We need a compact positioning drive for format changes on packaging machines. Today a fitter walks round with a crank and resets every adjusting spindle by hand. The machine builders we sell to want each spindle to turn itself to its number, several times a shift. The drive pushes onto a 14 mm spindle that stands 22 mm out of the machine's wall. A 10 H9 hole in that wall, 30 mm from the spindle give or take half a millimetre, is there to stop it turning. The spindle carries the drive and may put 50 N across its shaft. The screws behind are self-locking, so it needn't hold without power.

It's a 24 V, 50 W drive: 5 Nm at 50 rpm and 6 Nm for breaking loose, running a quarter of every ten minutes in halls of up to 40 °C, with at most 58 W from the motor supply. Settings must repeat within half a degree, over at least 1,000 turns each way. The safety relay cuts motor power, and people turn spindles by hand with everything off. It must still know where it is, for four years without upkeep. Dust and splashes mean IP54. Keep it within 145 mm long, 55 wide and 80 high, and under 600 g. The cables come from the wall side: a four-pole A-coded M12 for supply, M8 for RS485 in and out, and a 6.3 mm earth receptacle. The operator stands at the other end and has to read it and jog it there.

We'll sell about 4,000 a year at a middle price, so cost counts, but not ahead of lasting. We're an instrument maker: two people at a bench with small hand presses will build these, and any tooling has to pay back within two years.

**Design reasoning**

**What the spindle and the wall ask for**

The output power is 5 Nm x 5.24 rad/s = 26 W. At 6 Nm the wall's hole pushes back with 6 / 0.030 = 200 N. That force also loads the shaft bearings, because the spindle carries the drive. The 50 N across the shaft can add to it.

**1. Gear a small fast motor down**

Torque grows with diameter squared times length. A stator 36 mm across and 10 mm long gives 0.08 Nm. A direct drive 50 mm across would need 10 x (5 / 0.08) / (50 / 36)² = 324 mm of stack, against 145 mm for the whole drive. So I gear it down.

**2. Motor behind the spindle, not beside it**

A through shaft would put the 38.5 mm motor next to the 37.5 mm gear case. With two 2 mm walls that is 80 mm, the whole height allowed, with no room for connectors. The spindle is only 22 mm long, so a blind bore 25 mm deep is enough and everything lies in line.

**3. Three planetary stages in one ring**

- Each stage has a sun of 13 teeth, three planets of 17 and a ring of 47, module 0.6. That gives (1 + 47/13)³ = 98.3, and the motor turns at 4,915 rpm.
- Two stages would need 9.9 each, so a ring of about 116 teeth and 70 mm pitch diameter. The width limit is 55 mm.
- At an assumed 70% efficiency the motor needs 5 / 98.3 / 0.7 = 0.073 Nm, and 0.087 Nm at peak. It is rated at 0.08 Nm, with 0.1 Nm peak.
- At 6 Nm each output planet pin carries 6 / 0.0092 / 3 = 217 N. Its 4 mm steel sees 217 x 3.9 / 6.28 = 135 MPa in bending at the carrier's face.
- Output planets are 7 mm wide, which spreads 108 N per mesh to 15 N/mm. The inner stages carry far less and need only 3 mm.
- The two inner carriers float, each with the next sun on its front.

**4. Bearings sized by the torque pin, not by the spindle**

The pin pushes about 35.4 mm ahead of the rear bearing's middle, and the bearings (17 x 26 x 5) stand 11.35 mm apart. The front one takes 200 x 35.4 / 11.35 = 620 N, half of its static rating. If the 50 N acts at the shaft's front end and adds fully, it takes 760 N. Two snap rings in the gap locate the outer rings.

The shaft leans a little under this load, so every gear mesh gets 0.12 mm of play, or the output planets could wedge in the ring. The price is lost motion, treated in 7.

**5. Metal for the gears and clamped joints, plastic for the case**

- Gear case and motor shell are aluminium 6061-T6. Four M3 screws clamp the gear case to brass bushes in the nose. At 1.7 kN each they hold 4 x 1,700 x 0.016 x 0.15 = 16 Nm, with no preload on plastic.
- The torque pin is stainless 303, on a sintered stainless bush moulded into the lug. The bush is slotted for the ±0.5 mm. The pin's rubber sleeve, 9.9 mm across, enters the wall's hole. From the bush the 200 N run through the plastic lug and nose to the gear case. I estimate some 20 MPa in the lug's foot, still to be tested.
- The case is PA6-GF30 with 2 mm walls, about 90 g. In aluminium it would weigh about twice that and use up the mass limit.
- One M4 screw closes a slit ring on six fingers of the shaft. I estimate that this grips the spindle to 16 Nm.

**6. Getting heat out of a plastic case**

At rated torque 58 - 26 = 32 W stay inside, or 8 W averaged over the duty. Gap filler joins the motor shell to the side walls, which are 2.2 to 2.4 mm away at the nearest. Shell and gear case are anodised black. I expect a rise of some 50 K. Thermistors stop the drive at 130 °C in the winding and 100 °C on the board.

**7. Knowing the position with the power off**

A magnet on the rotor's rear end faces a sensor on the power board, with 2.2 mm from magnet to board. One sensor serves commutation and position, and needs no cable. A sensor at the output shaft would see the gear play, but would need its own board and leads past the gearbox.

The rotor sensor misses about 1.2 degrees of play at the output:
- output stage, 0.12 / 9.2 rad = 0.75 degrees
- inner stages, a further 0.2
- play on the planet pins, 0.2

The controller therefore always arrives from the same side.

Motor and control have separate 24 V rails, so the relay can cut one alone. With both off, a 950 mAh cell feeds the turn counter: 950 / 0.02 mA = 47,500 h, or 5.4 years.

**8. A raised head with two faces**

Connectors look forward from a head above the body, since the cables come from the wall. A stainless plate joins their shells to the earth blade. Display, three keys and two lamps look back at the operator. The cell has its own lid.

**9. Keeping splashes out**

A face seal turns with the shaft. Cord gaskets are squeezed by a quarter in stepped seams, O-rings seal the connectors and lid screws, and eight plugs cover the front screws. The key foil is closed over the keys.

**Making it at 4,000 a year**

- Case parts and window: injection moulded. Only the gear housing needs a slide, for the back of its lug.
- Planets, two carriers and lug bush: sintered, since their shapes repeat and need little cutting.
- Shaft, clamp ring, torque pin, gear case, motor shell, end cap, rotor shaft and magnet holder: turned.
- Ring gear: turned, then broached in one pass through all three stages. Pinion: hobbed.
- Contact plate, thrust washers and shield: laser-cut, so no press tool.
- Gaskets and pin sleeve: moulded rubber. Screw plugs: injection moulded. Key foil: embossed and cut out. Boards: etched and reflowed.
- Bought: stator, rotor, bearings, seal, connectors, display, cell, pins and screws.

**Assembly at the bench**

1. Press the planet pins and rear bearing onto the shaft. Fit snap rings, grease and ring gear in the gear case, slide in the shaft, and press on the front bearing.
2. Lay in the front washer, load the stages from the output backwards, then the rear washer.
3. Build the motor in its shell, mesh its pinion and fix it with three radial screws.
4. Screw the gearmotor into the nose, which already holds the torque pin.
5. Fit connectors and contact plate to the motor housing, and screw that on.
6. Inject the gap filler through the bulkhead, fit the power board and plug in the leads.
7. Close the cover with its control board, bond the foil, fit cell and lid.
8. Add plugs, shaft seal and clamp ring; calibrate.

Service: four screws free the cell's lid. Opening the rear cover costs a new foil, since the foil hides two of its screws.

**Check against the brief**

- Spindle and hole: met; 14.02 mm bore, 25 mm deep, and a pin at 30 ±0.5 mm.
- 50 N across the shaft: met by calculation, with 760 N on the front bearing, about 0.6 of its static rating.
- 5 Nm at 50 rpm, 6 Nm peak: to be tested. The motor's rating is enough if the gears reach 5 / 98.3 / 0.08 = 64% efficiency.
- 58 W: to be tested. I expect 24 V x 2.4 A = 57.6 W at 5 Nm, with almost no reserve. The controller limits the draw from the motor supply to 58 W, so at 6 Nm the drive turns more slowly, and at 5 Nm too if the losses are higher than I expect.
- Duty at 40 °C: to be tested. It isn't made for unbroken running at 5 Nm.
- Half a degree: to be tested for arrival from one side, with the spindle running lightly and stiffly. A self-locking screw resists turning whichever way its load pushes, so the 1.2 degrees in the gears and 0.2 in the wall's hole are always taken up the same way. That leaves the sleeve's squeeze, which can vary by about 0.4 degrees at most. On a spindle that its load can turn, it would be a miss, with 1.2 + 0.2 + 0.4 = 1.8 degrees.
- 1,000 turns each way: met, 1,300.
- Position kept when turned by hand with everything off: to be tested, since the counter has to follow the rotor at 98 times the hand's speed.
- Four years without upkeep: met by calculation for the cell, 5.4 years with the supply always off, before its self-discharge. Four years take 0.02 mA x 35,040 h = 701 of its 950 mAh, which leaves a quarter for that; about 1% a year is usual. Wear of seal, sleeve and gears is to be tested.
- IP54: to be tested. The front and rear seams close on plastic alone, so creep there needs watching. If the screws slacken in a warm test, these seams need metal inserts and bushes.
- Size: met, 128.4 mm over pin and keys, 48 wide, 70.4 high, against 145, 55 and 80.
- Mass: met by estimate. I aimed at 450 g, but the pieces add up to about 510 g, still under 600 g; weigh the first ones.
- Cables, earth, reading and jogging: met; a four-pole A-coded M12, an M8 plug and socket and a 6.3 x 0.8 mm blade face the wall, and a display with two rows of five digits and three keys face the operator.
- No holding without power: none needed, so there is no brake.
- Bench work with hand presses: to be tested on the ring gear, which is a tight fit in its case. Whether two people can build 4,000 a year isn't shown; the first batch has to be timed.
- Price and tooling payback: not costed. Both have to be worked out from quotes before any mould or sintering tool is ordered.

design.py (build123d, millimetres) builds the pieces and their assembly, and ends with product, the parts list, where each made piece names the folder of its shop programs. Its other words: bodies: what moves as one, the first standing still; joins: how the copies of a body hold; joints: a tree, each at 0 in the pose drawn; couples: gears, screws, belts and cables; cables: drawn only; order: each copy with the way it comes from, and how far; show: about six seconds of the product at work; stands: false if it is held, hung or bolted down; mounted: what a wall, door or bench holds; planet: wheels on a carrier; part_of: the larger machine; yearly: how many are made in a year; spec: the ratings, loads, sizes and flows of such a product; drives: what moves each axis; tools: tool points with their payload. Part 1 of 2:

FILE: design.py
"""Compact positioning drive: 24 V, 50 W, 98:1, 5 Nm at 50 rpm, hollow shaft 14 with clamp ring.

Pieces are built round the output axis: z runs back from the clamp ring's face, y up, x to the left as seen from the shaft end.
"""
import math
from functools import cache

from build123d import *


ADD, CUT, KEEP = Mode.ADD, Mode.SUBTRACT, Mode.INTERSECT
CENTRE = [(0, 0)]


def polar(r, *angles):
    return [(r * math.cos(math.radians(a)), r * math.sin(math.radians(a))) for a in angles]


def both(x, *heights):
    return [(side * x, y) for y in heights for side in (1, -1)]


# Fits
PRESS = 0.02  # pins in reamed or ground holes, and the play of a bonded bearing
SEAT = 0.005  # the output bearings' journals, k5; their outer rings slide into H7 and are bonded
SLIP = 0.04  # pilots and bonded seats, off the shaft
MOULD_PLAY, LASER_PLAY = 0.2, 0.4  # on a diameter, twice what each process strays
LEAD = 0.3  # lead-in chamfer
DRILL_POINT = 0.3  # length of a 118 degree point for each mm of diameter
PITCH = {2: 0.4, 2.5: 0.45, 3: 0.5, 4: 0.7, 5: 0.8}  # ISO metric coarse
CLEARANCE = {2: 2.2, 2.5: 2.8, 3: 3.4, 4: 4.5, 5: 5.3}

# Case
LENGTH, WIDTH, AXIS_HEIGHT = 121, 48, 25.7
BODY_TOP, HEAD_TOP, UNDERSIDE = (24.4, 110), (44.7, 75), (-AXIS_HEIGHT, 75)  # height, crown radius
CORNER_R, EDGE_R, DRAFT = 4, 0.5, 0.6
CORE_DRAFT = 1
WALL = 2
NOSE_Z, BODY_Z, FRONT_SEAM, REAR_SEAM, LID_Z = 12.5, 36, 70, 105.2, 112
NOSE_D, NOSE_ROOT_D = 42.1, 43
STRIP_D, STRIP_ROOT_D = 42.9, 44.2  # raised strip behind the lug
NOSE_BORE, NOSE_HOLE = 37.5, 18
LUG_R, LUG_T, LUG_FOOT = 6, 8, (9.1, 18.9)
LUG_BUSH_BORE, LUG_BUSH_D = 5.2, 8.2  # a steel bush, moulded in, takes the pin screw's preload off the plastic
TONGUE_L, TONGUE_T = 8, 2.5  # anchors the bush in the lug's foot, and keeps the walls there thin
PIN_OFFSET, PIN_ADJUST = 30, 0.5
NOSE_SCREW_R, NOSE_SCREW_ANGLES = 16, (45, 135, 225, 315)
NOSE_SCREWS = polar(NOSE_SCREW_R, *NOSE_SCREW_ANGLES)
DOWELS = polar(NOSE_SCREW_R, 0, 180)  # clock the gear case until the nose screws are tight
DOWEL_D, DOWEL_L, DOWEL_OUT = 3, 8, 3
NOSE_SEAT_Z, NOSE_BOSS_D, DOWEL_BOSS_D = 15.75, 8, 6.5
NOSE_BUSH_BORE, NOSE_BUSH_HOLE, NOSE_BUSH_L = 3.2, 4.4, 2  # the nose screws clamp four brass bushes to the gear case with 1.7 kN each, which holds 16 Nm
CORNER = 17.5
CORNER_SCREWS = both(CORNER, CORNER, -CORNER)
CORNER_SEAT_Z, CORNER_TUBE_D = 66, 9.3
PLUG_D, PLUG_PROUD, PLUG_SEAT = 6.2, 0.3, 1.2
PLUG_BORE, PLUG_RIB_D, PLUG_RIB_Z = 6.1, 6.5, 0.6  # the rib seals the recess
RECESS_D = 5.7  # screw recess under a plug
LAND, LIP_PLAY, LIP_H, REBATE, GASKET_H = 0.9, 0.1, 1.2, 2.1, 1.2  # stepped seams, gasket squeezed by a quarter
PLASTIC_SCREW, PILOT_D, POST_D, RIB = 2.5, 2, 5, 1.5  # thread-forming screws and their bosses
LID_INSERT_HOLE, PLATE_INSERT_HOLE, INSERT_L = 3.2, 2.7, 4  # for knurled brass inserts 0.3 larger, which are set hot
HOT_SET = 0.08  # inserts and bushes are drawn so much over their holes, without the knurl that melts in

# Head and connectors
PLATE_Z, PLATE_T = LENGTH - 31.2, 0.8
PAD_Z, HEAD_Z = PLATE_Z + PLATE_T, 91.6
MOTOR_ROOM_END, BULKHEAD_Z, NUT_Z = 91, 93, 94  # the two faces of the head's front wall, and its bosses under the nuts
PAD_INSET, PLATE_INSET, PLATE_R, PLATE_GAP = 0.4, 0.8, 8, 0.4
SUPPLY_AT, BUS_OUT_AT, BUS_IN_AT = (14.5, 33.4), (-2.4, 37), (-16.4, 31)
SUPPLY_Z, BUS_OUT_Z, BUS_IN_Z = 78.9, 81.9, 76.9
SUPPLY_SHANK, BUS_SHANK, SHANK_Z, CUP_Z, NUT_T = 10, 8, 96.6, 97.6, 2  # M10 x 0.75 and M8 x 0.5
SHANKS = [(SUPPLY_AT, SUPPLY_SHANK), (BUS_OUT_AT, BUS_SHANK), (BUS_IN_AT, BUS_SHANK)]
O_RING_CORD, O_RING_GAP, O_RING_WIDTH = 1.2, 0.9, 1.5  # every O-ring is squeezed by a quarter and fills 84 % of its groove
O_RING_STRETCH = 0.5  # on a connector's neck
SHANK_NECK_END, SHANK_FLAT = PAD_Z + O_RING_WIDTH, 0.5  # a plain neck for the O-ring, then the thread with a flat that clocks it
M12_PINS = polar(2.5, 0, 270, 180, 90)  # pins 1 to 4, IEC 61076-2-101, A-coded
M8_PINS = [(-1.7, 0.5), (-1.1, -1.45), (1.7, 0.5), (1.1, -1.45)]  # pins 1 to 4 of the plug, IEC 61076-2-104
M8_CONTACTS = [(-x, y) for x, y in M8_PINS]  # the socket's are their mirror image
PLATE_SCREW_AT = (-10.9, 37.8)
BLADE_X, BLADE_Y, BLADE_W, BLADE_L, BLADE_BEND_R = -2.4, 26.1, 6.3, 13, 0.8  # DIN 46244 tab 6.3 x 0.8; y is its underside
BLADE_SLOT, BLADE_HOLE, BLADE_RELIEF = (0.9, 6.5), (1, 3), 1  # width and length; diameter and place from the tip

# Rear face
LID_TOP, LID_GAP, LID_WALL = 4.5, 0.1, 2
FOIL_T, FOIL_INSET = 0.28, 1.15
WINDOW, WINDOW_AT, PANE_T, PANE_LAP = (24.6, 17.7), (0, 27.5), 1.2, 1.3
LEDS, LED_D, LIGHT_PIPE_D = [(-17.5, 33.6), (-17.5, 27.5)], 4.4, 3
KEY_PITCH, KEY_Y, KEY, KEY_R, KEY_PROUD = 15.8, 11.4, (7.2, 5.1), 1, 0.5  # embossed in the closed foil
KEY_HOLE = (10, 8.5)  # in the cover, where the foil gives
KEYS = [(k * KEY_PITCH, KEY_Y) for k in (-1, 0, 1)]
LID_SCREWS, LID_POST_D, LID_POST_Z, LID_SEAT_Z, LID_O_RING = both(CORNER, -1.3, -17.6), 6.9, 116.5, 118.8, 4.2
LID_GROOVE_D = LID_O_RING + 0.3  # stretches the ring, so that it stays in the lid
UPPER_POSTS, LOWER_POSTS, BOARD_POSTS = both(18.2, 20.5), both(11.7, -19.8), both(18.2, 13, -13)
COVER_POSTS = UPPER_POSTS + LOWER_POSTS
COVER_SEAT_Z, COVER_WALL_Z = LID_Z + LIP_H, LENGTH - FOIL_T - WALL
CELL_AT, CELL_D, CELL_H, HOLDER = (0, -10.6), 24.5, 7.7, (30, 5, 1.2)  # CR2477N; holder's length, width and floor
PRY_D, PRY_NOTCHES = 7, [(CELL_AT[0] + x, CELL_AT[1] + y) for x, y in polar(CELL_D / 2, 50, 130)]  # a nail or blade gets under the cell's rim
KEY_BOSSES, CELL_BOSSES = both(KEY_PITCH / 2, KEY_Y), both(18.4, CELL_AT[1])  # the control board is screwed to the cover
CONTROL_SCREWS, CONTROL_SCREW_L, TUBE_NOTCH = KEY_BOSSES + CELL_BOSSES, 7, 6.2

# Output shaft, clamp and torque pin
BORE_D, BORE_DEPTH = 14.02, 25  # the middle of 14 G8 (14.006 to 14.033), for the machine's spindle
COLLET_D, JOURNAL_D = 16, 17
BORE_PILOT = 13  # the drill before the boring bar
SLOTS, SLOT_W, SLOT_DEPTH = 6, 1, 10
RING_D, RING_T, SLIT = 36, 8, 1
RELIEF_W, RELIEF_END = 3, 14.5
CLAMP_SCREW_X, NOTCH_X, NOTCH_Y, NOTCH_R, LOCK_WASHER_T = 13, 9, 5.5, 0.5, 1.2
OUTPUT_ANGLE, PIN_ANGLE = 13, -8
TRAVEL = 1300  # turns each way that the controller counts; there is no stop
PIN_D, PIN_SHANK, PIN_L, PIN_HEAD = 12, 13.4, 19.4, (8, 0.8)
PIN_FLATS, PIN_FLAT_L = 10, 6.4
PIN_THREAD, PIN_TAP, PIN_DRILL, PIN_NECK_D = 5, 9.4, 10.8, 7.3
SLEEVE_D, SLEEVE_SHY = 9.9, 0.3  # 90 Shore A, for a 10 H9 hole in the machine's wall
SEAL_Z, SEAL_D, SEAL_GRIP = 10.2, 28, 0.1

# Gearbox: three planetary stages in one ring, (1 + 47 / 13) ^ 3 = 98.3
MODULE, SUN, PLANET, ANNULUS, SHIFT, BACKLASH = 0.6, 13, 17, 47, 0.35, 0.03
PLANET_BACKLASH = 0.09  # off the planets' teeth; it leaves the output carrier room to lean in its bearings under the torque pin's reaction
STAGE = 1 + ANNULUS / SUN
ORBIT, PLANET_ANGLES = 9.2, (0, 120, 240)
PLANET_PINS = polar(ORBIT, *PLANET_ANGLES)
ANNULUS_TIP_D, ANNULUS_D, ANNULUS_GRIP, KNURL_L = 27.6, 32.5, 0.08, 6  # a knurl at its rear end holds the ring when the case is hot
CASE_Z, CASE_D, CASE_STEP_Z, TUBE_D, CASE_ROOM_D = NOSE_SEAT_Z + NOSE_BUSH_L, 37.5, 28, 35.4, 31.5
CASE_TAP, CASE_DRILL = 7.3, 8.5
BEARING_D, BEARING_W, BEARING_Z = 26, 5, CASE_Z  # 6803, sealed, clearance C3
BEARING_SPAN = 11.35  # the torque pin's 200 N at peak torque put 620 N on the front bearing, half of its static rating
SNAP_T, SNAP_W, SHAFT_GROOVE_D, BORE_GROOVE_D = 1.2, 1.75, 16.4, 26.8  # snap rings SW 17 and SB 26
REAR_BEARING_Z = BEARING_Z + BEARING_SPAN
BORE_RINGS = (BEARING_Z + BEARING_W, REAR_BEARING_Z - SNAP_T)  # one stops each outer ring
SHOULDER_Z, SHOULDER_D = REAR_BEARING_Z + BEARING_W, 19.5
FLANGE_Z, FLANGE_T, FLANGE_D, FLANGE_FLAT = SHOULDER_Z + 0.5, 6, 26, 10
FLANGE_END = FLANGE_Z + FLANGE_T
HOLLOW_D, HOLLOW_Z = 10, 28  # lightening hole
FRONT_WASHER_T, REAR_WASHER_T, REAR_WASHER_BORE, FLOAT = 0.3, 0.5, 10.5, 0.1
INNER_W, OUTPUT_W = 3, 7  # planets of the two inner stages, and of the output stage
CARRIER_T, CARRIER_D, CARRIER_FLAT = 3, 26.8, 8.9
AXLE_D, INNER_PIN_L, OUTPUT_PIN_L, OUTPUT_PIN_SEAT, PLANET_PLAY = 4, 5.8, 12, 4.8, 0.03  # hardened pins
CARRIER_GRIP, INNER_PIN_SUNK = 0.01, 0.2  # needle rollers of the top gauge in honed holes; a stepped anvil stops them short of the front face
STAGE_3_Z = FLANGE_END + FRONT_WASHER_T + FLOAT
CARRIER_2_Z = STAGE_3_Z + OUTPUT_W + FLOAT
STAGE_2_Z = CARRIER_2_Z + CARRIER_T + FLOAT
CARRIER_1_Z = STAGE_2_Z + INNER_W + FLOAT
STAGE_1_Z = CARRIER_1_Z + CARRIER_T + FLOAT
ANNULUS_END = STAGE_1_Z + INNER_W + FLOAT
ANNULUS_L = ANNULUS_END - FLANGE_END

# Motor and encoder
MOTOR_Z, SPIGOT_D, SPIGOT_L, SHELL_WALL_T, SHELL_D = ANNULUS_END + REAR_WASHER_T, 33, 5, 6, 38.5
CASE_END = MOTOR_Z + SPIGOT_L
RADIAL_ANGLES, RADIAL_SCREW_Z = (90, 210, 330), MOTOR_Z + SPIGOT_L / 2
STATOR_D, STATOR_BORE, STATOR_Z, STACK, WINDING_HEAD, STATOR_SLOTS = 36, 17.6, 71.5, 10, 4, 9
ROTOR_D, ROTOR_SEAT_D, ROTOR_COLLAR = 17, 6, (7.5, 1.5)
SMALL_BEARING_D, SMALL_BEARING_W, SPINDLE_D, SPINDLE_SHOULDER_D, LIP_BORE = 9, 4, 4, 5.4, 7  # 684, clearance MC5, on js5 journals
STUB_D, PINION_W, PINION_GAP, PINION_GRIP = 3, 3.2, 0.3, 0.012  # the pinion runs clear of the shell; its bore and seat are ground
CAP_Z, SHELL_END, CAP_END, WAVE_T = 86.5, 90.7, 92.2, 0.5
CAP_SCREW_Z = (CAP_Z + SHELL_END) / 2
CAP_HOLE_D, SHELL_HOLE_D, CAP_HOLE_R = 8, 7, 11.2  # lightening holes in both ends of the motor; one passes the leads
CAP_HOLES = polar(CAP_HOLE_R, *range(0, 360, 60))
BUSH_BORE, BUSH_FLANGE = 6.4, (9.2, 0.6)  # keeps the leads off the end cap
SHIELD_D, SHIELD_BORE, SHIELD_T, LEAD_ANGLE = 30, 9, 0.5, 240
HOLDER_Z, HOLDER_D, HOLDER_L, MAGNET_D, MAGNET_T = 92.5, 8, 4.8, 6, 2.5
FILLER_Z, FILLER_W, FILLER_PORT_D, FILLER_PORT_X = 73, 24, 3.2, 19.6  # gap filler leads the stator's heat into both side walls; it is injected through the bulkhead

# Boards
BOARD_T, POWER_Z, CONTROL_Z, BOARD_INSET = 1.2, 99.5, 107.9, 2.6
POWER_TOP, POWER_BOTTOM, POWER_SHOULDER = 22, -16.7, (15.2, 17.4)
LEAD_NOTCH_X, LEAD_NOTCH_W, LEAD_NOTCH_TOP = -4.9, 4.4, -6.6
POWER_FACE, CONTROL_FACE = POWER_Z + BOARD_T, CONTROL_Z + BOARD_T
POWER_SOCKET, BUS_SOCKET = (2, 6, 7, 5.6), (1.25, 4.5, 4, 4.2)  # pitch, extra width, depth, height
SUPPLY_SOCKET_AT, BUS_OUT_SOCKET_AT, BUS_IN_SOCKET_AT = (8.3, 21.2), (-2.7, 21), (-11, 21)  # mouths, facing up
MOTOR_SOCKET_AT, THERMISTOR_SOCKET_AT, PLUG_OUT = (1.3, -10), (-9.5, -11.2), 2  # mouths, facing the notch
THERMISTOR_LEAD_X = -5.8
HEADER_AT, HEADER_ROWS, HEADER_PITCH, HEADER_BASE = (-15.5, 1.2), 13, 1.27, 2.5
DISPLAY, DISPLAY_T, SWITCH_H = (27.6, 21), 4, 12


def barrel(d, z0, z1, at=CENTRE, mode=ADD, draft=0):
    """A round feature, d across at z0, that narrows by its draft toward z1."""
    far = d - 2 * abs(z1 - z0) * math.tan(math.radians(draft))
    low, high = (d, far) if z1 > z0 else (far, d)
    with Locations(*[(x, y, (z0 + z1) / 2) for x, y in at]):
        if draft:
            Cone(low / 2, high / 2, abs(z1 - z0), mode=mode)
        else:
            Cylinder(d / 2, abs(z1 - z0), mode=mode)


def slab(size, z0, z1, at=CENTRE, r=0, mode=ADD, draft=0):
    """A rectangular feature with corners of radius r, from z0 to z1."""
    with BuildSketch(Plane.XY.offset(z0)) as plan:
        with Locations(*at):
            RectangleRounded(*size, r) if r else Rectangle(*size)
    extrude(plan.sketch, z1 - z0, taper=draft, mode=mode)


def chamfered(corners):
    """A lathe profile of (diameter, z); a third number chamfers that corner."""
    points = []
    for k, (d, z, *size) in enumerate(corners):
        for near in (corners[k - 1], corners[(k + 1) % len(corners)]) if size else ():
            share = size[0] / math.hypot((near[0] - d) / 2, near[1] - z)
            points.append((d + (near[0] - d) * share, z + (near[1] - z) * share))
        points += [] if size else [(d, z)]
    return points


def half_section(corners):
    """The sketch that a round piece is revolved from."""
    with BuildSketch(Plane.XZ) as section:
        with BuildLine():
            Polyline(*[(d / 2, z) for d, z in chamfered(corners)], close=True)
        make_face()
    return section.sketch


def tapped(size, tap, drill, places):
    """Blind metric holes; each place's z points into the metal."""
    core = size - PITCH[size]
    with BuildPart(mode=Mode.PRIVATE) as hole:
        revolve(half_section([(0, -1), (size, -1), (size, tap), (core, tap), (core, drill), (0, drill + DRILL_POINT * core)]), Axis.Z)
    add([place * hole.part for place in places], mode=CUT)


def radial(d, z, inward=False):
    """Three places round a diameter, their z pointing outward or inward."""
    return [Plane((x * d / 2, y * d / 2, z), x_dir=(0, 0, 1), z_dir=(-x, -y, 0) if inward else (x, y, 0)).location for x, y in polar(1, *RADIAL_ANGLES)]


def cross_holes(d, across, z, depth):
    with Locations(*radial(across, z)):
        Cylinder(d / 2, 2 * depth, mode=CUT)


# ---------------------------------------------------------------- the case

BODY, HEAD = (BODY_TOP, UNDERSIDE), (HEAD_TOP, UNDERSIDE)
PANEL, LID = (HEAD_TOP, (LID_TOP, 0)), ((LID_TOP - LID_GAP, 0), UNDERSIDE)


def skin(z):
    """How far the drafted outside lies within the largest section, at the rear seam."""
    return abs(z - REAR_SEAM) * math.tan(math.radians(DRAFT))


def outline(shape, z, inset, corner=None):
    """A section of the case: straight sides, crowned or flat top and bottom, round corners."""
    half, ((top, top_r), (bottom, bottom_r)) = WIDTH / 2 - inset, shape
    top, bottom = top - inset, bottom + inset
    with BuildSketch(Plane.XY.offset(z)) as section:
        with BuildLine():
            sides = []
            for y, r, way in ((top, top_r, 1), (bottom, bottom_r, -1)):
                edge = y - way * (r - inset - math.sqrt((r - inset) ** 2 - half**2)) if r else y
                ThreePointArc((way * half, edge), (0, y), (-way * half, edge)) if r else Line((way * half, y), (-way * half, y))
                sides.append(edge)
            Line((-half, sides[0]), (-half, sides[1]))
            Line((half, sides[1]), (half, sides[0]))
        make_face()
        for y, r in zip(sides, (top_r, bottom_r)):
            ends = [v for v in section.vertices() if abs(v.Y - y) < 1e-6 and abs(abs(v.X) - half) < 1e-6]
            fillet(ends, (corner or max(CORNER_R - inset, EDGE_R)) if r else EDGE_R)
    return section.sketch


def shell_body(shape, z0, z1, inset=0.0, mode=ADD):
    """A length of the case, drafted like its outside."""
    loft([outline(shape, z, skin(z) + inset) for z in (z0, z1)], ruled=True, mode=mode)


def room(shape, mouth, floor, mode=ADD):
    """The inside of a length of the case, which narrows from its mouth."""
    inset = skin(mouth) + WALL
    loft([outline(shape, mouth, inset), outline(shape, floor, inset + abs(floor - mouth) * math.tan(math.radians(DRAFT)))], ruled=True, mode=mode)


def step(shape, seam, inset, height, mode=ADD):
    """A seam's lip or rebate."""
    extrude(outline(shape, seam, skin(seam) + inset), height, dir=(0, 0, 1), mode=mode)


def lug_outline(z, grow):
    """The torque lug: a round top with flanks that run down into the nose."""
    (x, y), r = LUG_FOOT, LUG_R + grow
    lean = math.atan2(x, PIN_OFFSET - y) - math.asin(LUG_R / math.hypot(x, PIN_OFFSET - y))
    top = (r * math.cos(lean), PIN_OFFSET + r * math.sin(lean))
    foot = (top[0] + (top[1] - NOSE_SCREW_R) * math.tan(lean), NOSE_SCREW_R)
    with BuildSketch(Plane.XY.offset(z)) as section:
        with BuildLine():
            ThreePointArc(top, (0, PIN_OFFSET + r), (-top[0], top[1]))
            Polyline((-top[0], top[1]), (-foot[0], foot[1]), foot, top)
        make_face()
    return section.sketch


def oval(width):
    """A slot that lets the torque pin be set nearer to the axis or further from it."""
    with BuildSketch(Plane((0, PIN_OFFSET, NOSE_Z))) as plan:
        SlotCenterToCenter(2 * PIN_ADJUST, width, rotation=90)
    return plan.sketch


LUG_BACK = Plane((0, PIN_OFFSET - PIN_ADJUST - LUG_BUSH_D / 2, NOSE_Z + LUG_T), x_dir=(1, 0, 0), z_dir=(0, math.tan(math.radians(DRAFT)), 1))  # drafted for the mould's slide


def tongue_outline():
    with BuildSketch(Plane.XY.offset(NOSE_Z + (LUG_T - TONGUE_T) / 2)) as plan:
        with Locations((0, PIN_OFFSET)):
            Rectangle(LUG_BUSH_D, TONGUE_L, align=(Align.CENTER, Align.MAX))
        fillet(plan.vertices().group_by(Axis.Y)[0], 1.5)
    return plan.sketch


@cache
def make_lug_bush():
    with BuildPart() as bush:
        extrude(oval(LUG_BUSH_D), LUG_T)
        extrude(tongue_outline(), TONGUE_T)
        extrude(oval(LUG_BUSH_BORE), LUG_T, mode=CUT)
    return bush.part


@cache
def make_gear_housing():
    with BuildPart() as housing:
        shell_body(BODY, BODY_Z, FRONT_SEAM)
        fillet(housing.faces().sort_by(Axis.Z)[0].edges(), EDGE_R)
        with BuildSketch(Plane.XZ) as nose:
            Polygon((0, NOSE_Z), (NOSE_D / 2, NOSE_Z), (NOSE_ROOT_D / 2, BODY_Z), (NOSE_ROOT_D / 2 + 1, BODY_Z), (NOSE_ROOT_D / 2 + 1, BODY_Z + 1), (0, BODY_Z + 1), align=None)
            fillet([v for v in nose.vertices() if NOSE_D / 2 - 0.1 < v.X < NOSE_ROOT_D / 2 + 0.1], EDGE_R)
        revolve(axis=Axis.Z)
        with BuildPart():  # raised strip
            revolve(half_section([(0, NOSE_Z + LUG_T - 1), (STRIP_D, NOSE_Z + LUG_T - 1), (STRIP_ROOT_D, BODY_Z + 1), (0, BODY_Z + 1)]), Axis.Z)
            slab((2 * LUG_FOOT[0], PIN_OFFSET), NOSE_Z, FRONT_SEAM, [(0, PIN_OFFSET)], mode=KEEP)
        with BuildPart():  # lug
            loft([lug_outline(NOSE_Z, 0), lug_outline(NOSE_Z + LUG_T + 1, (LUG_T + 1) * math.tan(math.radians(DRAFT)))], ruled=True)
            split(bisect_by=LUG_BACK, keep=Keep.BOTTOM)
        extrude(oval(LUG_BUSH_D), LUG_T + 1, mode=CUT)  # the room of the torque pin's bush
        extrude(tongue_outline(), TONGUE_T, mode=CUT)
        step(BODY, FRONT_SEAM, LAND + LIP_PLAY, LIP_H)
        step(BODY, FRONT_SEAM, WALL, LIP_H, CUT)
        with BuildPart(mode=CUT):  # the room inside, round its bosses and screw tubes
            room(BODY, FRONT_SEAM, BODY_Z + WALL)
            barrel(NOSE_BORE, NOSE_Z + WALL, BODY_Z + WALL, draft=-CORE_DRAFT)
            barrel(CORNER_TUBE_D, BODY_Z + WALL, FRONT_SEAM, CORNER_SCREWS, CUT, DRAFT)
            barrel(NOSE_BOSS_D, CASE_Z, NOSE_Z, NOSE_SCREWS, CUT, -CORE_DRAFT)
            barrel(DOWEL_BOSS_D, CASE_Z, NOSE_Z, DOWELS, CUT, -CORE_DRAFT)
        barrel(NOSE_HOLE, NOSE_Z, CASE_Z, mode=CUT, draft=-DRAFT)
        barrel(DOWEL_D + MOULD_PLAY, CASE_Z, CASE_Z - DOWEL_OUT - 0.5, DOWELS, CUT)
        for face, seat, end, hole, places in ((NOSE_Z, NOSE_SEAT_Z, CASE_Z, NOSE_BUSH_HOLE, NOSE_SCREWS), (BODY_Z, CORNER_SEAT_Z, FRONT_SEAM, CLEARANCE[PLASTIC_SCREW], CORNER_SCREWS)):
            barrel(PLUG_BORE, face + PLUG_SEAT, face - EDGE_R, places, CUT, -CORE_DRAFT)
            barrel(RECESS_D, face + PLUG_SEAT, seat, places, CUT, DRAFT)
            barrel(hole, seat, end, places, CUT)
    return housing.part


def pad_outline(z, inset):
    """The head's face above the body, with its wide corners."""
    return outline((HEAD_TOP, (BODY_TOP[0] - 7, 0)), z, inset, PLATE_R + PLATE_INSET - inset)


@cache
def make_motor_housing():
    with BuildPart() as housing:
        shell_body(BODY, FRONT_SEAM, HEAD_Z)
        shell_body(HEAD, HEAD_Z, REAR_SEAM)
        extrude(pad_outline(PAD_Z, PAD_INSET), HEAD_Z - PAD_Z, dir=(0, 0, 1))
        with BuildPart(mode=CUT):  # motor room with filled corners
            room(BODY, FRONT_SEAM, MOTOR_ROOM_END)
            for x, y in CORNER_SCREWS:
                slab((3 * POST_D, 3 * POST_D), FRONT_SEAM, HEAD_Z, [(x + math.copysign(POST_D, x), y + math.copysign(POST_D, y))], POST_D / 2, CUT, -DRAFT)
        step(BODY, FRONT_SEAM, LAND, REBATE, CUT)
        barrel(POST_D, FRONT_SEAM, FRONT_SEAM + REBATE, CORNER_SCREWS)
        barrel(PILOT_D + 0.1, FRONT_SEAM, PAD_Z - 2, CORNER_SCREWS, CUT, DRAFT)
        with BuildPart(mode=CUT):  # board room, with ribs that tie the posts to the walls
            room(HEAD, REAR_SEAM, BULKHEAD_Z)
            for places, top in ((UPPER_POSTS, REAR_SEAM), (BOARD_POSTS, POWER_Z - 1)):
                slab((POST_D, RIB), top, BULKHEAD_Z - 1, [(x + math.copysign(POST_D / 2, x), y) for x, y in places], 0, CUT, -DRAFT)
            slab((POST_D - 1, POST_D), REAR_SEAM, BULKHEAD_Z - 1, [(x, y - POST_D / 2) for x, y in LOWER_POSTS], 0, CUT, -DRAFT)
            for at, d in SHANKS:
                barrel(d + 6, BULKHEAD_Z, NUT_Z, [at], CUT)
        step(HEAD, REAR_SEAM, LAND, -REBATE, CUT)
        barrel(POST_D, REAR_SEAM, BULKHEAD_Z, COVER_POSTS, draft=-DRAFT)  # they meet the cover's tubes in the plane of the seam
        barrel(POST_D, POWER_Z, BULKHEAD_Z, BOARD_POSTS, draft=-DRAFT)
        barrel(PILOT_D + 0.1, REAR_SEAM, BULKHEAD_Z + 2, COVER_POSTS, CUT, DRAFT)
        barrel(PILOT_D + 0.1, POWER_Z, BULKHEAD_Z - 1, BOARD_POSTS, CUT, DRAFT)
        barrel(SHELL_D + 2 * MOULD_PLAY, MOTOR_ROOM_END, BULKHEAD_Z, mode=CUT, draft=DRAFT)  # steadies the motor's end
        barrel(FILLER_PORT_D, MOTOR_ROOM_END, BULKHEAD_Z, both(FILLER_PORT_X, 0), CUT, DRAFT)
        barrel(POST_D + 0.4, BULKHEAD_Z, PAD_Z + 6.5, [PLATE_SCREW_AT], draft=DRAFT)  # blind boss for the plate's screw
        barrel(PLATE_INSERT_HOLE, PAD_Z, PAD_Z + INSERT_L + 1, [PLATE_SCREW_AT], CUT)
        for (x, y), d in SHANKS:
            with BuildPart(mode=CUT):
                barrel(d + MOULD_PLAY, PAD_Z, NUT_Z, [(x, y)])
                slab((d, 2), PAD_Z, NUT_Z, [(x, y - (d + MOULD_PLAY) / 2 + SHANK_FLAT - 1)], mode=CUT)
            pocket = d + 2 * O_RING_GAP  # the O-ring's, with a lead-in
            with Locations((x, y)):
                add(turned((0, PAD_Z), (pocket + 2 * LEAD, PAD_Z), (pocket, PAD_Z + 1.5 * LEAD), (pocket, SHANK_NECK_END), (0, SHANK_NECK_END)), mode=CUT)
    return housing.part


def pane_outline(z, grow):
    """The clear pane under the foil: the display's part and an ear for the two lamps."""
    with BuildSketch(Plane.XY.offset(z)) as plan:
        with Locations(WINDOW_AT):
            RectangleRounded(WINDOW[0] + 2 * (PANE_LAP + grow), WINDOW[1] + 2 * (PANE_LAP + grow), 1.5 + grow)
        with Locations((LEDS[0][0] + LED_D / 2, (LEDS[0][1] + LEDS[1][1]) / 2)):
            RectangleRounded(2 * LED_D + 1 + 2 * grow, LEDS[0][1] - LEDS[1][1] + LED_D + 1 + 2 * grow, 1.5 + grow)
    return plan.sketch


@cache
def make_rear_cover():
    floor, face, pilot_end = COVER_SEAT_Z - WALL, LENGTH - FOIL_T, CONTROL_Z + CONTROL_SCREW_L + 0.6
    with BuildPart() as cover:
        shell_body(HEAD, REAR_SEAM, LID_Z)
        shell_body(PANEL, LID_Z, LENGTH)
        fillet(cover.faces().sort_by(Axis.Z)[-1].edges(), EDGE_R - 0.2)
        step(HEAD, REAR_SEAM, LAND + LIP_PLAY, -LIP_H)
        step(HEAD, REAR_SEAM, WALL, -LIP_H, CUT)
        step(LID, LID_Z, LAND + LIP_PLAY, LIP_H)
        with BuildPart(mode=CUT):  # the room inside, round the screw tubes
            room(HEAD, REAR_SEAM, floor)
            shell_body(PANEL, floor, COVER_WALL_Z, WALL + 0.05)
            barrel(POST_D + 2.8, floor, LENGTH, UPPER_POSTS, CUT, -DRAFT)
            barrel(POST_D, REAR_SEAM, LID_Z, COVER_POSTS, CUT, -DRAFT)
            slab((POST_D, RIB), REAR_SEAM, LID_Z, [(x + math.copysign(POST_D / 2, x), y) for x, y in UPPER_POSTS], 0, CUT, -DRAFT)
            slab((POST_D - 1, POST_D), REAR_SEAM, LID_Z, [(x, y - POST_D / 2) for x, y in LOWER_POSTS], 0, CUT, -DRAFT)
            barrel(POST_D, CONTROL_FACE, LENGTH, KEY_BOSSES, CUT, -DRAFT)
            barrel(POST_D, CONTROL_FACE, LID_Z, CELL_BOSSES, CUT, -DRAFT)
            barrel(POST_D + 0.6, floor - 1, floor, LID_SCREWS, CUT)  # keeps the inserts' holes blind
        barrel(LID_POST_D, LID_POST_Z, COVER_SEAT_Z, LID_SCREWS, draft=-DRAFT)
        barrel(LID_INSERT_HOLE, LID_POST_Z - INSERT_L - 1, LID_POST_Z, LID_SCREWS, CUT)
        barrel(POST_D - 0.4, pilot_end + 0.8, COVER_SEAT_Z, CELL_BOSSES, draft=-DRAFT)  # keeps the pilot holes blind
        barrel(PILOT_D + 0.1, CONTROL_FACE, pilot_end, CELL_BOSSES, CUT, DRAFT)
        barrel(PILOT_D + 0.1, CONTROL_FACE, COVER_WALL_Z - 0.2, KEY_BOSSES, CUT, DRAFT)
        barrel(CLEARANCE[PLASTIC_SCREW], REAR_SEAM, COVER_SEAT_Z, COVER_POSTS, CUT, -DRAFT)
        barrel(POST_D + 0.2, COVER_SEAT_Z, LENGTH, UPPER_POSTS, CUT, -DRAFT)
        barrel(CELL_D + 0.7, floor, COVER_SEAT_Z, [CELL_AT], CUT)
        barrel(PRY_D, floor, COVER_SEAT_Z, PRY_NOTCHES, CUT)
        slab((HOLDER[0] + 1, HOLDER[1] + 1), floor, COVER_SEAT_Z, [CELL_AT], 1, CUT)
        step(PANEL, LENGTH, FOIL_INSET - LASER_PLAY / 2, -FOIL_T, CUT)
        extrude(pane_outline(face - PANE_T, 0.1), PANE_T, mode=CUT)
        slab(WINDOW, COVER_WALL_Z, face, [WINDOW_AT], 1, CUT)
        slab(KEY_HOLE, COVER_WALL_Z, face, KEYS, 2 * KEY_R, CUT)
        barrel(LIGHT_PIPE_D + 0.4, COVER_WALL_Z, face, LEDS, CUT)
    return cover.part


@cache
def make_battery_lid():
    with BuildPart() as lid:
        shell_body(LID, LID_Z, LENGTH)
        fillet(lid.faces().sort_by(Axis.Z)[-1].edges(), EDGE_R - 0.2)
        with BuildPart(mode=CUT):
            room(LID, LID_Z, LENGTH - LID_WALL)
            barrel(LID_POST_D + 2.5, LID_POST_Z, LENGTH, LID_SCREWS, CUT)
            with Locations((*CELL_AT, CONTROL_FACE + HOLDER[2] + CELL_H + 0.4)):  # keeps the cell in its holder under shock
                add(make_sleeve(CELL_D / 2 - 2.4, CELL_D / 2, LID_WALL), mode=CUT)
        with Locations(*[(x, y, LID_POST_Z) for x, y in LID_SCREWS]):  # an O-ring round each screw, held on the groove's inner wall
            add(make_sleeve(LID_GROOVE_D, LID_GROOVE_D + 2 * O_RING_WIDTH, O_RING_GAP), mode=CUT)
        step(LID, LID_Z, LAND, REBATE, CUT)
        barrel(CLEARANCE[2.5], LID_POST_Z, LID_SEAT_Z, LID_SCREWS, CUT)
        barrel(POST_D + 0.3, LID_SEAT_Z, LENGTH, LID_SCREWS, CUT)
    return lid.part


def gasket(shape, seam):  # a moulded cord ring
    with BuildPart() as ring:
        extrude(outline(shape, 0, skin(seam) + LAND + LIP_PLAY / 2), GASKET_H, dir=(0, 0, 1))
        extrude(outline(shape, 0, skin(seam) + WALL), GASKET_H, dir=(0, 0, 1), mode=CUT)
        fillet(ring.edges().filter_by(Plane.XY), 0.45)
    return ring.part


def make_front_gasket():
    return gasket(BODY, FRONT_SEAM)


def make_rear_gasket():
    return gasket(HEAD, REAR_SEAM)


def make_lid_gasket():
    return gasket(LID, LID_Z)


def make_screw_plug():
    with BuildPart() as plug:
        revolve(half_section([(0, 0.1 - PLUG_PROUD), (PLUG_D - 2, 0.1 - PLUG_PROUD), (PLUG_D - 1.6, -PLUG_PROUD), (PLUG_D, -PLUG_PROUD, 0.2), (PLUG_D, 0.2), (PLUG_RIB_D, PLUG_RIB_Z),
                              (PLUG_BORE - 0.2, PLUG_SEAT), (PLUG_D - 2, PLUG_SEAT), (PLUG_D - 2.4, PLUG_SEAT - 0.4), (0, PLUG_SEAT - 0.4)]), Axis.Z)
    return plug.part


def foil_outline():
    with BuildSketch() as plan:
        add(outline(PANEL, 0, skin(LENGTH) + FOIL_INSET))
        with Locations(WINDOW_AT):
            RectangleRounded(*WINDOW, 1, mode=CUT)
        with Locations(*LEDS):
            Circle(LED_D / 2, mode=CUT)
    return plan.sketch


def key_pillows(z, grow=0.0, mode=ADD):
    """The three keys' shape, with flanks at 45 degrees, standing on z."""
    more = KEY_PROUD + grow
    slab((KEY[0] + 2 * more, KEY[1] + 2 * more), z, z + KEY_PROUD, KEYS, KEY_R + more, mode, 45)


def make_key_foil():  # closed over the keys, so that it alone seals them
    with BuildPart() as foil:
        extrude(foil_outline(), FOIL_T, dir=(0, 0, 1))
        key_pillows(FOIL_T)
        key_pillows(0, -FOIL_T * math.tan(math.pi / 8), CUT)
    return foil.part


def make_window():  # with a light pipe to each lamp
    face = LENGTH - FOIL_T
    with BuildPart() as window:
        extrude(pane_outline(face - PANE_T, 0), PANE_T)
        slab((WINDOW[0] - 0.3, WINDOW[1] - 0.3), face, LENGTH, [WINDOW_AT], 0.85)
        barrel(LED_D - 0.3, face, LENGTH, LEDS)
        barrel(LIGHT_PIPE_D, face - PANE_T, CONTROL_FACE + 1.6, LEDS, draft=2)
    return window.part


def plate_outline():
    """The contact plate's face, with the notch that its blade is bent from."""
    with BuildSketch() as plan:
        add(pad_outline(0, PLATE_INSET))
        with Locations((0, BODY_TOP[0] - BODY_TOP[1])):
            Circle(BODY_TOP[1] + PLATE_GAP, mode=CUT)
        fillet(plan.vertices().group_by(Axis.Y)[0], EDGE_R)
        with Locations((BLADE_X, BLADE_Y + PLATE_T + BLADE_BEND_R)):
            Rectangle(BLADE_W + 2 * BLADE_RELIEF, BLADE_L, align=(Align.CENTER, Align.MAX), mode=CUT)
        for at, d in SHANKS:
            with Locations(at):
                Circle((d + LASER_PLAY) / 2, mode=CUT)
        with Locations(PLATE_SCREW_AT):
            Circle((2 + LASER_PLAY) / 2, mode=CUT)
    return plan.sketch


def blade_outline(length):
    """The earth blade from its tip at y = 0: it takes one 6.3 receptacle, or one of 2.8 on each prong."""
    with BuildSketch() as plan:
        Rectangle(BLADE_W, length, align=(Align.CENTER, Align.MIN))
        chamfer(plan.vertices().group_by(Axis.Y)[0], 0.8)
        SlotOverall(2 * BLADE_SLOT[1], BLADE_SLOT[0], rotation=90, mode=CUT)
        with Locations(*both((BLADE_W + BLADE_SLOT[0]) / 4, BLADE_HOLE[1])):
            Circle(BLADE_HOLE[0] / 2, mode=CUT)
    return plan.sketch


def make_contact_plate():
    bend_y = BLADE_Y + PLATE_T + BLADE_BEND_R
    with BuildPart() as plate:
        extrude(plate_outline(), PLATE_T, dir=(0, 0, 1))
        with BuildSketch():
            with Locations((BLADE_X, bend_y)):
                Rectangle(BLADE_W, 1, align=(Align.CENTER, Align.MIN))
        extrude(amount=PLATE_T)
        with BuildSketch(Plane.YZ.offset(BLADE_X)):
            with Locations((bend_y, -BLADE_BEND_R)):
                Circle(BLADE_BEND_R + PLATE_T)
                Circle(BLADE_BEND_R, mode=CUT)
                Rectangle(BLADE_W, BLADE_W, align=(Align.MAX, Align.MIN), mode=KEEP)
        extrude(amount=BLADE_W / 2, both=True)
        with BuildSketch(Plane((BLADE_X, BLADE_Y, -BLADE_L), x_dir=(1, 0, 0), z_dir=(0, -1, 0))):
            add(blade_outline(BLADE_L - BLADE_BEND_R))
        extrude(amount=-PLATE_T)
    return plate.part


# ---------------------------------------------------------------- output shaft, clamp ring and torque pin

SHAFT_GROOVE = (BEARING_Z - SNAP_T - 0.05, BEARING_Z)
SHAFT_OUTSIDE = [(COLLET_D - SLIP, 0, 0.2), (COLLET_D - SLIP, RING_T), (JOURNAL_D - PRESS, RING_T, LEAD), (JOURNAL_D - PRESS, SHAFT_GROOVE[0]), (JOURNAL_D + SEAT, SHAFT_GROOVE[1]),
                 (JOURNAL_D + SEAT, SHOULDER_Z), (SHOULDER_D, SHOULDER_Z), (SHOULDER_D, FLANGE_Z), (FLANGE_D, FLANGE_Z, LEAD), (FLANGE_D, FLANGE_END, LEAD)]
SHAFT_INSIDE = [(HOLLOW_D, FLANGE_END), (HOLLOW_D, HOLLOW_Z), (0, HOLLOW_Z), (0, BORE_DEPTH + 0.3), (BORE_PILOT, BORE_DEPTH + 0.3), (BORE_PILOT, BORE_DEPTH), (BORE_D, BORE_DEPTH), (BORE_D, 0, LEAD)]


def three_flats(d, flat, z):
    """A carrier's outline: round at the pins, flat between them."""
    with BuildSketch(Plane.XY.offset(z)) as plan:
        Circle(d / 2)
        RegularPolygon(flat, 3, major_radius=False, mode=KEEP)
    return plan.sketch


@cache
def make_hollow_shaft():
    with BuildPart() as shaft:
        revolve(half_section(SHAFT_OUTSIDE + SHAFT_INSIDE), Axis.Z)
        extrude(three_flats(FLANGE_D + 2, FLANGE_FLAT, 0), FLANGE_END, mode=KEEP)  # the output carrier
        revolve(half_section([(d, z) for d, z in zip((SHAFT_GROOVE_D, SHOULDER_D, SHOULDER_D, SHAFT_GROOVE_D), sorted(2 * SHAFT_GROOVE))]), Axis.Z, mode=CUT)
        barrel(AXLE_D - PRESS, FLANGE_END - OUTPUT_PIN_SEAT, FLANGE_END, PLANET_PINS, CUT)
        barrel(AXLE_D - 0.15, FLANGE_END - OUTPUT_PIN_SEAT - 0.5, FLANGE_END, PLANET_PINS, CUT)
        with BuildSketch():
            with PolarLocations(BORE_D / 2, SLOTS):
                Rectangle(6, SLOT_W)
        extrude(amount=SLOT_DEPTH, mode=CUT)
    return shaft.part


RING_PROFILE = [(COLLET_D, 0, 0.2), (RING_D, 0, LEAD), (RING_D, RING_T, LEAD), (COLLET_D, RING_T, LEAD)]


def make_clamp_ring():
    with BuildPart() as ring:
        revolve(half_section(RING_PROFILE), Axis.Z)
        with BuildSketch():
            Rectangle(RING_D, SLIT, align=(Align.MIN, Align.CENTER))
            with Locations((-RELIEF_END / 2, 0)):
                SlotOverall(RELIEF_END, RELIEF_W)
            with Locations((NOTCH_X, NOTCH_Y)):
                RectangleRounded(RING_D, RING_D, NOTCH_R, align=(Align.MIN, Align.MIN))
        extrude(amount=RING_T, mode=CUT)
        for d, way in ((CLEARANCE[4], -1), (4, 1)):  # M4 below the slit, clearance above it
            with BuildSketch(Plane.XZ):
                with Locations((CLAMP_SCREW_X, RING_T / 2)):
                    Circle(d / 2)
            extrude(amount=way * RING_D / 2, mode=CUT)
    return ring.part


PIN_PROFILE = [(0, -PIN_L), (PIN_HEAD[0], -PIN_L, 0.2), (PIN_HEAD[0], PIN_HEAD[1] - PIN_L), (PIN_NECK_D, PIN_HEAD[1] - PIN_L), (PIN_NECK_D, -PIN_SHANK), (PIN_D, -PIN_SHANK, LEAD), (PIN_D, 0, LEAD), (0, 0)]


def make_torque_pin():
    with BuildPart() as pin:
        revolve(half_section(PIN_PROFILE), Axis.Z)
        slab((PIN_D - PIN_FLATS, PIN_D), -PIN_SHANK, PIN_FLAT_L - PIN_SHANK, both(PIN_D / 2, 0), mode=CUT)
        tapped(PIN_THREAD, PIN_TAP, PIN_DRILL, [Rot(180, 0, 0)])
    return pin.part


def make_pin_sleeve():
    front, head = SLEEVE_SHY - PIN_L, PIN_HEAD[1] - PIN_L
    with BuildPart() as sleeve:
        revolve(half_section([(PIN_HEAD[0], front), (SLEEVE_D, front, 0.4), (SLEEVE_D, -PIN_SHANK, 0.2), (PIN_NECK_D, -PIN_SHANK, LEAD), (PIN_NECK_D, head), (PIN_HEAD[0], head)]), Axis.Z)
    return sleeve.part


# ---------------------------------------------------------------- gearbox


def flank(teeth, shift, thinning, r0, r1, count=5):
    """Points (radius, angle from the tooth's middle) of a 20 degree involute."""
    alpha, pitch_r = math.radians(20), MODULE * teeth / 2
    base = pitch_r * math.cos(alpha)
    half = (MODULE * (math.pi / 2 + 2 * shift * math.tan(alpha)) - thinning) / (2 * pitch_r) + math.tan(alpha) - alpha
    first, last = (math.sqrt(max(r / base, 1) ** 2 - 1) for r in (r0, r1))
    rolls = [math.sqrt(first**2 + (last**2 - first**2) * k / (count - 1)) for k in range(count)]
    return [(base * math.hypot(1, t), math.degrees(half - t + math.atan(t))) for t in rolls]


@cache
def gear_outline(teeth, shift, thinning=BACKLASH):
    """Outer teeth with round roots; one tooth points along x."""
    root, tip, pitch = MODULE * (teeth / 2 + shift - 1.25), MODULE * (teeth / 2 + shift + 1), 360 / teeth
    side = flank(teeth, shift, thinning, root, tip)
    with BuildSketch() as plan:
        with BuildLine():
            for k in range(teeth):
                rising, falling = ([polar(r, k * pitch + way * a)[0] for r, a in side] for way in (-1, 1))
                Spline(*rising)
                ThreePointArc(rising[-1], *polar(tip, k * pitch), falling[-1])
                Spline(*falling)
                ThreePointArc(falling[0], *polar(root, (k + 0.5) * pitch), *polar(side[0][0], (k + 1) * pitch - side[0][1]))
        make_face()
    return plan.sketch


def annulus_gaps(count):
    """Both flanks of each gap of the ring gear; one gap lies on x."""
    side = flank(ANNULUS, SHIFT, -BACKLASH, ANNULUS_TIP_D / 2, MODULE * (ANNULUS / 2 + SHIFT + 1.25), count)
    return [[[polar(r, k * 360 / ANNULUS + way * a)[0] for r, a in side][::-way] for way in (-1, 1)] for k in range(ANNULUS)]


ANNULUS_PROFILE = [(ANNULUS_TIP_D - 0.2, 0), (ANNULUS_D + ANNULUS_GRIP, 0, LEAD), (ANNULUS_D + ANNULUS_GRIP, ANNULUS_L, 0.2), (ANNULUS_TIP_D - 0.2, ANNULUS_L)]


@cache
def make_ring_gear():
    gaps = annulus_gaps(3)
    with BuildPart() as ring:
        revolve(half_section(ANNULUS_PROFILE), Axis.Z)
        with BuildSketch():
            with BuildLine():
                for (rising, falling), (following, _) in zip(gaps, gaps[1:] + gaps[:1]):
                    ThreePointArc(*rising)
                    Line(rising[-1], falling[0])
                    ThreePointArc(*falling)
                    Line(falling[-1], following[0])
            make_face()
        extrude(amount=ANNULUS_L, mode=CUT)
    return ring.part


def planet(width):
    bore = AXLE_D + PLANET_PLAY
    with BuildPart() as wheel:
        extrude(gear_outline(PLANET, 0, PLANET_BACKLASH), width, dir=(0, 0, 1))
        revolve(half_section([(0, 0), (bore + 0.4, 0), (bore, 0.2), (bore, width - 0.2), (bore + 0.4, width), (0, width)]), Axis.Z, mode=CUT)
    return wheel.part


def make_inner_planet():
    return planet(INNER_W)


def make_output_planet():
    return planet(OUTPUT_W)


def carrier(sun_width):
    """A floating planet carrier with the next stage's sun on its front."""
    hole = AXLE_D - CARRIER_GRIP
    with BuildPart() as piece:
        extrude(three_flats(CARRIER_D, CARRIER_FLAT, 0), CARRIER_T)
        fillet(piece.edges().filter_by(Axis.Z), 2)
        extrude(gear_outline(SUN, SHIFT), sun_width + FLOAT, dir=(0, 0, -1))
        with Locations(*PLANET_PINS):
            add(turned((0, 0), (hole, 0), (hole, CARRIER_T - 0.2), (hole + 0.4, CARRIER_T), (0, CARRIER_T)), mode=CUT)
    return piece.part


def make_first_carrier():
    return carrier(INNER_W)


def make_second_carrier():
    return carrier(OUTPUT_W)


def make_motor_pinion():
    with BuildPart() as pinion:
        extrude(gear_outline(SUN, SHIFT), PINION_W, dir=(0, 0, 1))
        barrel(STUB_D, 0, PINION_W, mode=CUT)
    return pinion.part


def make_front_washer():
    with BuildPart() as washer:
        barrel(FLANGE_D, 0, FRONT_WASHER_T)
        barrel(AXLE_D + LASER_PLAY, 0, FRONT_WASHER_T, PLANET_PINS, CUT)
    return washer.part


def make_rear_washer():
    with BuildPart() as washer:
        barrel(SPIGOT_D - LASER_PLAY, 0, REAR_WASHER_T)
        barrel(REAR_WASHER_BORE, 0, REAR_WASHER_T, mode=CUT)
    return washer.part


CASE_GROOVES = [(z - 0.025, z + SNAP_T + 0.025) for z in BORE_RINGS]
CASE_OUTSIDE = [(CASE_D, CASE_Z, 0.5), (CASE_D, CASE_STEP_Z), (TUBE_D, CASE_STEP_Z + 2), (TUBE_D, CASE_END, 0.2)]

CASE_INSIDE = [(SPIGOT_D, CASE_END, LEAD), (SPIGOT_D, ANNULUS_END - 0.5), (ANNULUS_D, ANNULUS_END - 1.5), (ANNULUS_D, FLANGE_END), (CASE_ROOM_D, FLANGE_END), (CASE_ROOM_D, SHOULDER_Z),
               (BEARING_D + PRESS, SHOULDER_Z, LEAD), (BEARING_D + PRESS, CASE_Z, LEAD)]


def make_gear_case():
    with BuildPart() as case:
        revolve(half_section(CASE_OUTSIDE + CASE_INSIDE), Axis.Z)
        for groove in CASE_GROOVES:
            barrel(BORE_GROOVE_D, *groove, mode=CUT)
        tapped(3, CASE_TAP, CASE_DRILL, [Pos(x, y, CASE_Z) for x, y in NOSE_SCREWS])
        for x, y in DOWELS:
            deep = DOWEL_L - DOWEL_OUT
            with Locations((x, y, CASE_Z)):
                add(reamed_hole(DOWEL_D - PRESS, deep), mode=CUT)
        cross_holes(CLEARANCE[2.5], TUBE_D, RADIAL_SCREW_Z, 3)
    return case.part


def reamed_hole(d, depth):
    core = round(d - 0.15, 1)
    with BuildPart(mode=Mode.PRIVATE) as hole:
        revolve(half_section([(0, 0), (d, 0), (d, depth), (core, depth), (core, depth + 0.6), (0, depth + 0.6 + DRILL_POINT * core)]), Axis.Z)
    return hole.part


# ---------------------------------------------------------------- motor

WALL_Z = MOTOR_Z + SHELL_WALL_T
SHELL_TAP, SHELL_DRILL, CAP_TAP, CAP_DRILL = 4.6, 5.6, 4.6, 5.4
SHELL_OUTSIDE = [(SPIGOT_D - SLIP, MOTOR_Z, LEAD), (SPIGOT_D - SLIP, CASE_END), (SHELL_D, CASE_END, 0.5), (SHELL_D, SHELL_END, 0.2)]
SHELL_INSIDE = [(STATOR_D, SHELL_END, LEAD), (STATOR_D, STATOR_Z), (STATOR_D - 1, STATOR_Z), (STATOR_D - 1, WALL_Z + 1), (STATOR_D - 3, WALL_Z), (SMALL_BEARING_D + PRESS, WALL_Z, LEAD),
                (SMALL_BEARING_D + PRESS, WALL_Z - SMALL_BEARING_W), (LIP_BORE, WALL_Z - SMALL_BEARING_W), (LIP_BORE, MOTOR_Z)]


def make_motor_shell():
    with BuildPart() as shell:
        revolve(half_section(SHELL_OUTSIDE + SHELL_INSIDE), Axis.Z)
        barrel(SHELL_HOLE_D, MOTOR_Z, WALL_Z, CAP_HOLES, CUT)
        tapped(2.5, SHELL_TAP, SHELL_DRILL, radial(SPIGOT_D - SLIP, RADIAL_SCREW_Z, inward=True))
        cross_holes(CLEARANCE[2], SHELL_D, CAP_SCREW_Z, 3)
    return shell.part


CAP_FLOOR = CAP_Z + SMALL_BEARING_W + WAVE_T
CAP_OUTSIDE = [(STATOR_D - SLIP, CAP_Z, LEAD), (STATOR_D - SLIP, SHELL_END), (SHELL_D, SHELL_END), (SHELL_D, CAP_END, LEAD)]
CAP_INSIDE = [(LIP_BORE, CAP_END), (LIP_BORE, CAP_FLOOR), (SMALL_BEARING_D + PRESS, CAP_FLOOR), (SMALL_BEARING_D + PRESS, CAP_Z, LEAD)]


def make_end_cap():
    with BuildPart() as cap:
        revolve(half_section(CAP_OUTSIDE + CAP_INSIDE), Axis.Z)
        barrel(CAP_HOLE_D, CAP_Z, CAP_END, CAP_HOLES, CUT)
        tapped(2, CAP_TAP, CAP_DRILL, radial(STATOR_D - SLIP, CAP_SCREW_Z, inward=True))
    return cap.part


PINION_END = MOTOR_Z - PINION_GAP
PINION_Z, SPINDLE_END, COLLAR_Z = PINION_END - PINION_W, HOLDER_Z + HOLDER_L - MAGNET_T - 0.2, STATOR_Z + STACK
SPINDLE_FRONT = [(STUB_D + PINION_GRIP, PINION_Z, LEAD), (STUB_D + PINION_GRIP, PINION_END), (SPINDLE_D, PINION_END, 0.2), (SPINDLE_D, WALL_Z), (SPINDLE_SHOULDER_D, WALL_Z),
                 (SPINDLE_SHOULDER_D, WALL_Z + 1), (ROTOR_SEAT_D - SLIP, WALL_Z + 2), (ROTOR_SEAT_D - SLIP, COLLAR_Z), (ROTOR_COLLAR[0], COLLAR_Z)]
SPINDLE_REAR = [(ROTOR_COLLAR[0], COLLAR_Z + ROTOR_COLLAR[1]), (SPINDLE_SHOULDER_D, COLLAR_Z + ROTOR_COLLAR[1] + 1), (SPINDLE_SHOULDER_D, CAP_Z), (SPINDLE_D, CAP_Z),
                (SPINDLE_D, HOLDER_Z, 0.2), (STUB_D + PRESS, HOLDER_Z), (STUB_D + PRESS, SPINDLE_END, LEAD)]


def make_rotor_shaft():
    with BuildPart() as shaft:
        revolve(half_section([(0, PINION_Z), *SPINDLE_FRONT, *SPINDLE_REAR, (0, SPINDLE_END)]), Axis.Z)
    return shaft.part


HOLDER_PROFILE = [(STUB_D, 0, 0.2), (HOLDER_D, 0, 0.2), (HOLDER_D, HOLDER_L, 0.2), (MAGNET_D + SLIP, HOLDER_L, 0.2), (MAGNET_D + SLIP, HOLDER_L - MAGNET_T), (STUB_D, HOLDER_L - MAGNET_T)]


def make_magnet_holder():
    with BuildPart() as holder:
        revolve(half_section(HOLDER_PROFILE), Axis.Z)
    return holder.part


def shield_outline():
    with BuildSketch() as plan:
        Circle(SHIELD_D / 2)
        with PolarLocations(CAP_HOLE_R + CAP_HOLE_D / 2, 1, LEAD_ANGLE):
            SlotCenterToCenter(CAP_HOLE_D, BUSH_FLANGE[0] + 2 * LASER_PLAY, mode=CUT)
        Circle(SHIELD_BORE / 2, mode=CUT)
    return plan.sketch


def make_shield():
    with BuildPart() as shield:
        extrude(shield_outline(), SHIELD_T)
    return shield.part


# ---------------------------------------------------------------- boards


def power_outline():
    half = WIDTH / 2 - BOARD_INSET
    with BuildSketch() as plan:
        for width, top in ((2 * half, POWER_SHOULDER[1]), (2 * POWER_SHOULDER[0], POWER_TOP)):
            with Locations((0, POWER_BOTTOM)):
                Rectangle(width, top - POWER_BOTTOM, align=(Align.CENTER, Align.MIN))
        with Locations((LEAD_NOTCH_X, LEAD_NOTCH_TOP)):
            Rectangle(LEAD_NOTCH_W, WIDTH, align=(Align.CENTER, Align.MAX), mode=CUT)
        fillet(plan.vertices(), 1)
    return plan.sketch


def control_outline():
    """Notched round the tubes of the cover's screws."""
    with BuildSketch() as plan:
        add(outline(HEAD, 0, BOARD_INSET - 0.1))
        for (x, y), turn in zip(COVER_POSTS, (0, 180, -90, -90)):
            with Locations(Location((x, y), turn) * Pos(TUBE_NOTCH / 2, 0)):
                SlotCenterToCenter(TUBE_NOTCH, TUBE_NOTCH, mode=CUT)
    return plan.sketch


def board(plan, screws):
    with BuildPart() as laminate:
        extrude(plan, BOARD_T, dir=(0, 0, 1))
        barrel(CLEARANCE[PLASTIC_SCREW], 0, BOARD_T, screws, CUT)
    return laminate.part


def make_power_board():
    return board(power_outline(), BOARD_POSTS)


def make_control_board():
    return board(control_outline(), CONTROL_SCREWS)


# ---------------------------------------------------------------- bought parts


def turned(*corners):
    with BuildPart() as part:
        revolve(half_section(corners), Axis.Z)
    return part.part


def make_sleeve(bore, outside, length):
    return turned((bore, 0), (outside, 0), (outside, length), (bore, length))


def make_insert(size, hole):
    return turned((size, -INSERT_L), (hole + HOT_SET, -INSERT_L), (hole + HOT_SET, 0), (size, 0))


def make_gap_filler():  # as it cures between motor shell and side wall; it narrows past the end cap's screws
    with BuildPart() as filler:
        slab((WIDTH / 2, FILLER_W), FILLER_Z, CAP_Z - 0.5, [(WIDTH / 4, 0)])
        slab((WIDTH / 2, FILLER_W / 2), FILLER_Z, SHELL_END - 0.5, [(WIDTH / 4, 0)])
        room(BODY, FRONT_SEAM, MOTOR_ROOM_END, KEEP)
        barrel(SHELL_D, FILLER_Z, SHELL_END, mode=CUT)
    return filler.part


def make_grease():  # the film on teeth and pins is left off; the reserve is laid in as a bead round the output carrier
    return make_sleeve(ANNULUS_TIP_D, CASE_ROOM_D, FLANGE_END - SHOULDER_Z)


def make_disc(d, length, edge):
    return turned((0, 0), (d, 0, edge), (d, length, edge), (0, length))


def make_dowel(d, length):
    return make_disc(d, length, d / 10)


def make_screw(d, length, head, height, key=0.0, crown=0.1, point=False):
    """The head stands on z = 0. key: its hexagon socket, or none for a cross recess."""
    tip = [(0, -length), (0.2 * d, -length), (d, 0.8 * d - length)] if point else [(0, -length), (d, -length, 0.12 * d)]
    with BuildPart() as screw:
        revolve(half_section([*tip, (d, 0), (head, 0), (head, height), (0, height)]), Axis.Z)
        fillet(screw.edges().filter_by(GeomType.CIRCLE).sort_by(Axis.Z)[-1], crown * height)
        with BuildSketch(Plane.XY.offset(height)):
            if key:
                RegularPolygon(key / 2, 6, major_radius=False)
            else:
                Rectangle(0.55 * head, 0.14 * head)
                Rectangle(0.14 * head, 0.55 * head)
        extrude(amount=-0.55 * height, mode=CUT)
    return screw.part


def make_split_ring(bore, outside, thickness, gap):
    with BuildPart() as ring:
        barrel(outside, 0, thickness)
        barrel(bore, 0, thickness, mode=CUT)
        slab((outside / 2, gap), 0, thickness, [(outside / 2, 0)], mode=CUT)
    return ring.part


def make_o_ring(bore):
    with BuildPart() as ring:
        Torus((bore + O_RING_CORD) / 2, O_RING_CORD / 2)
    return ring.part
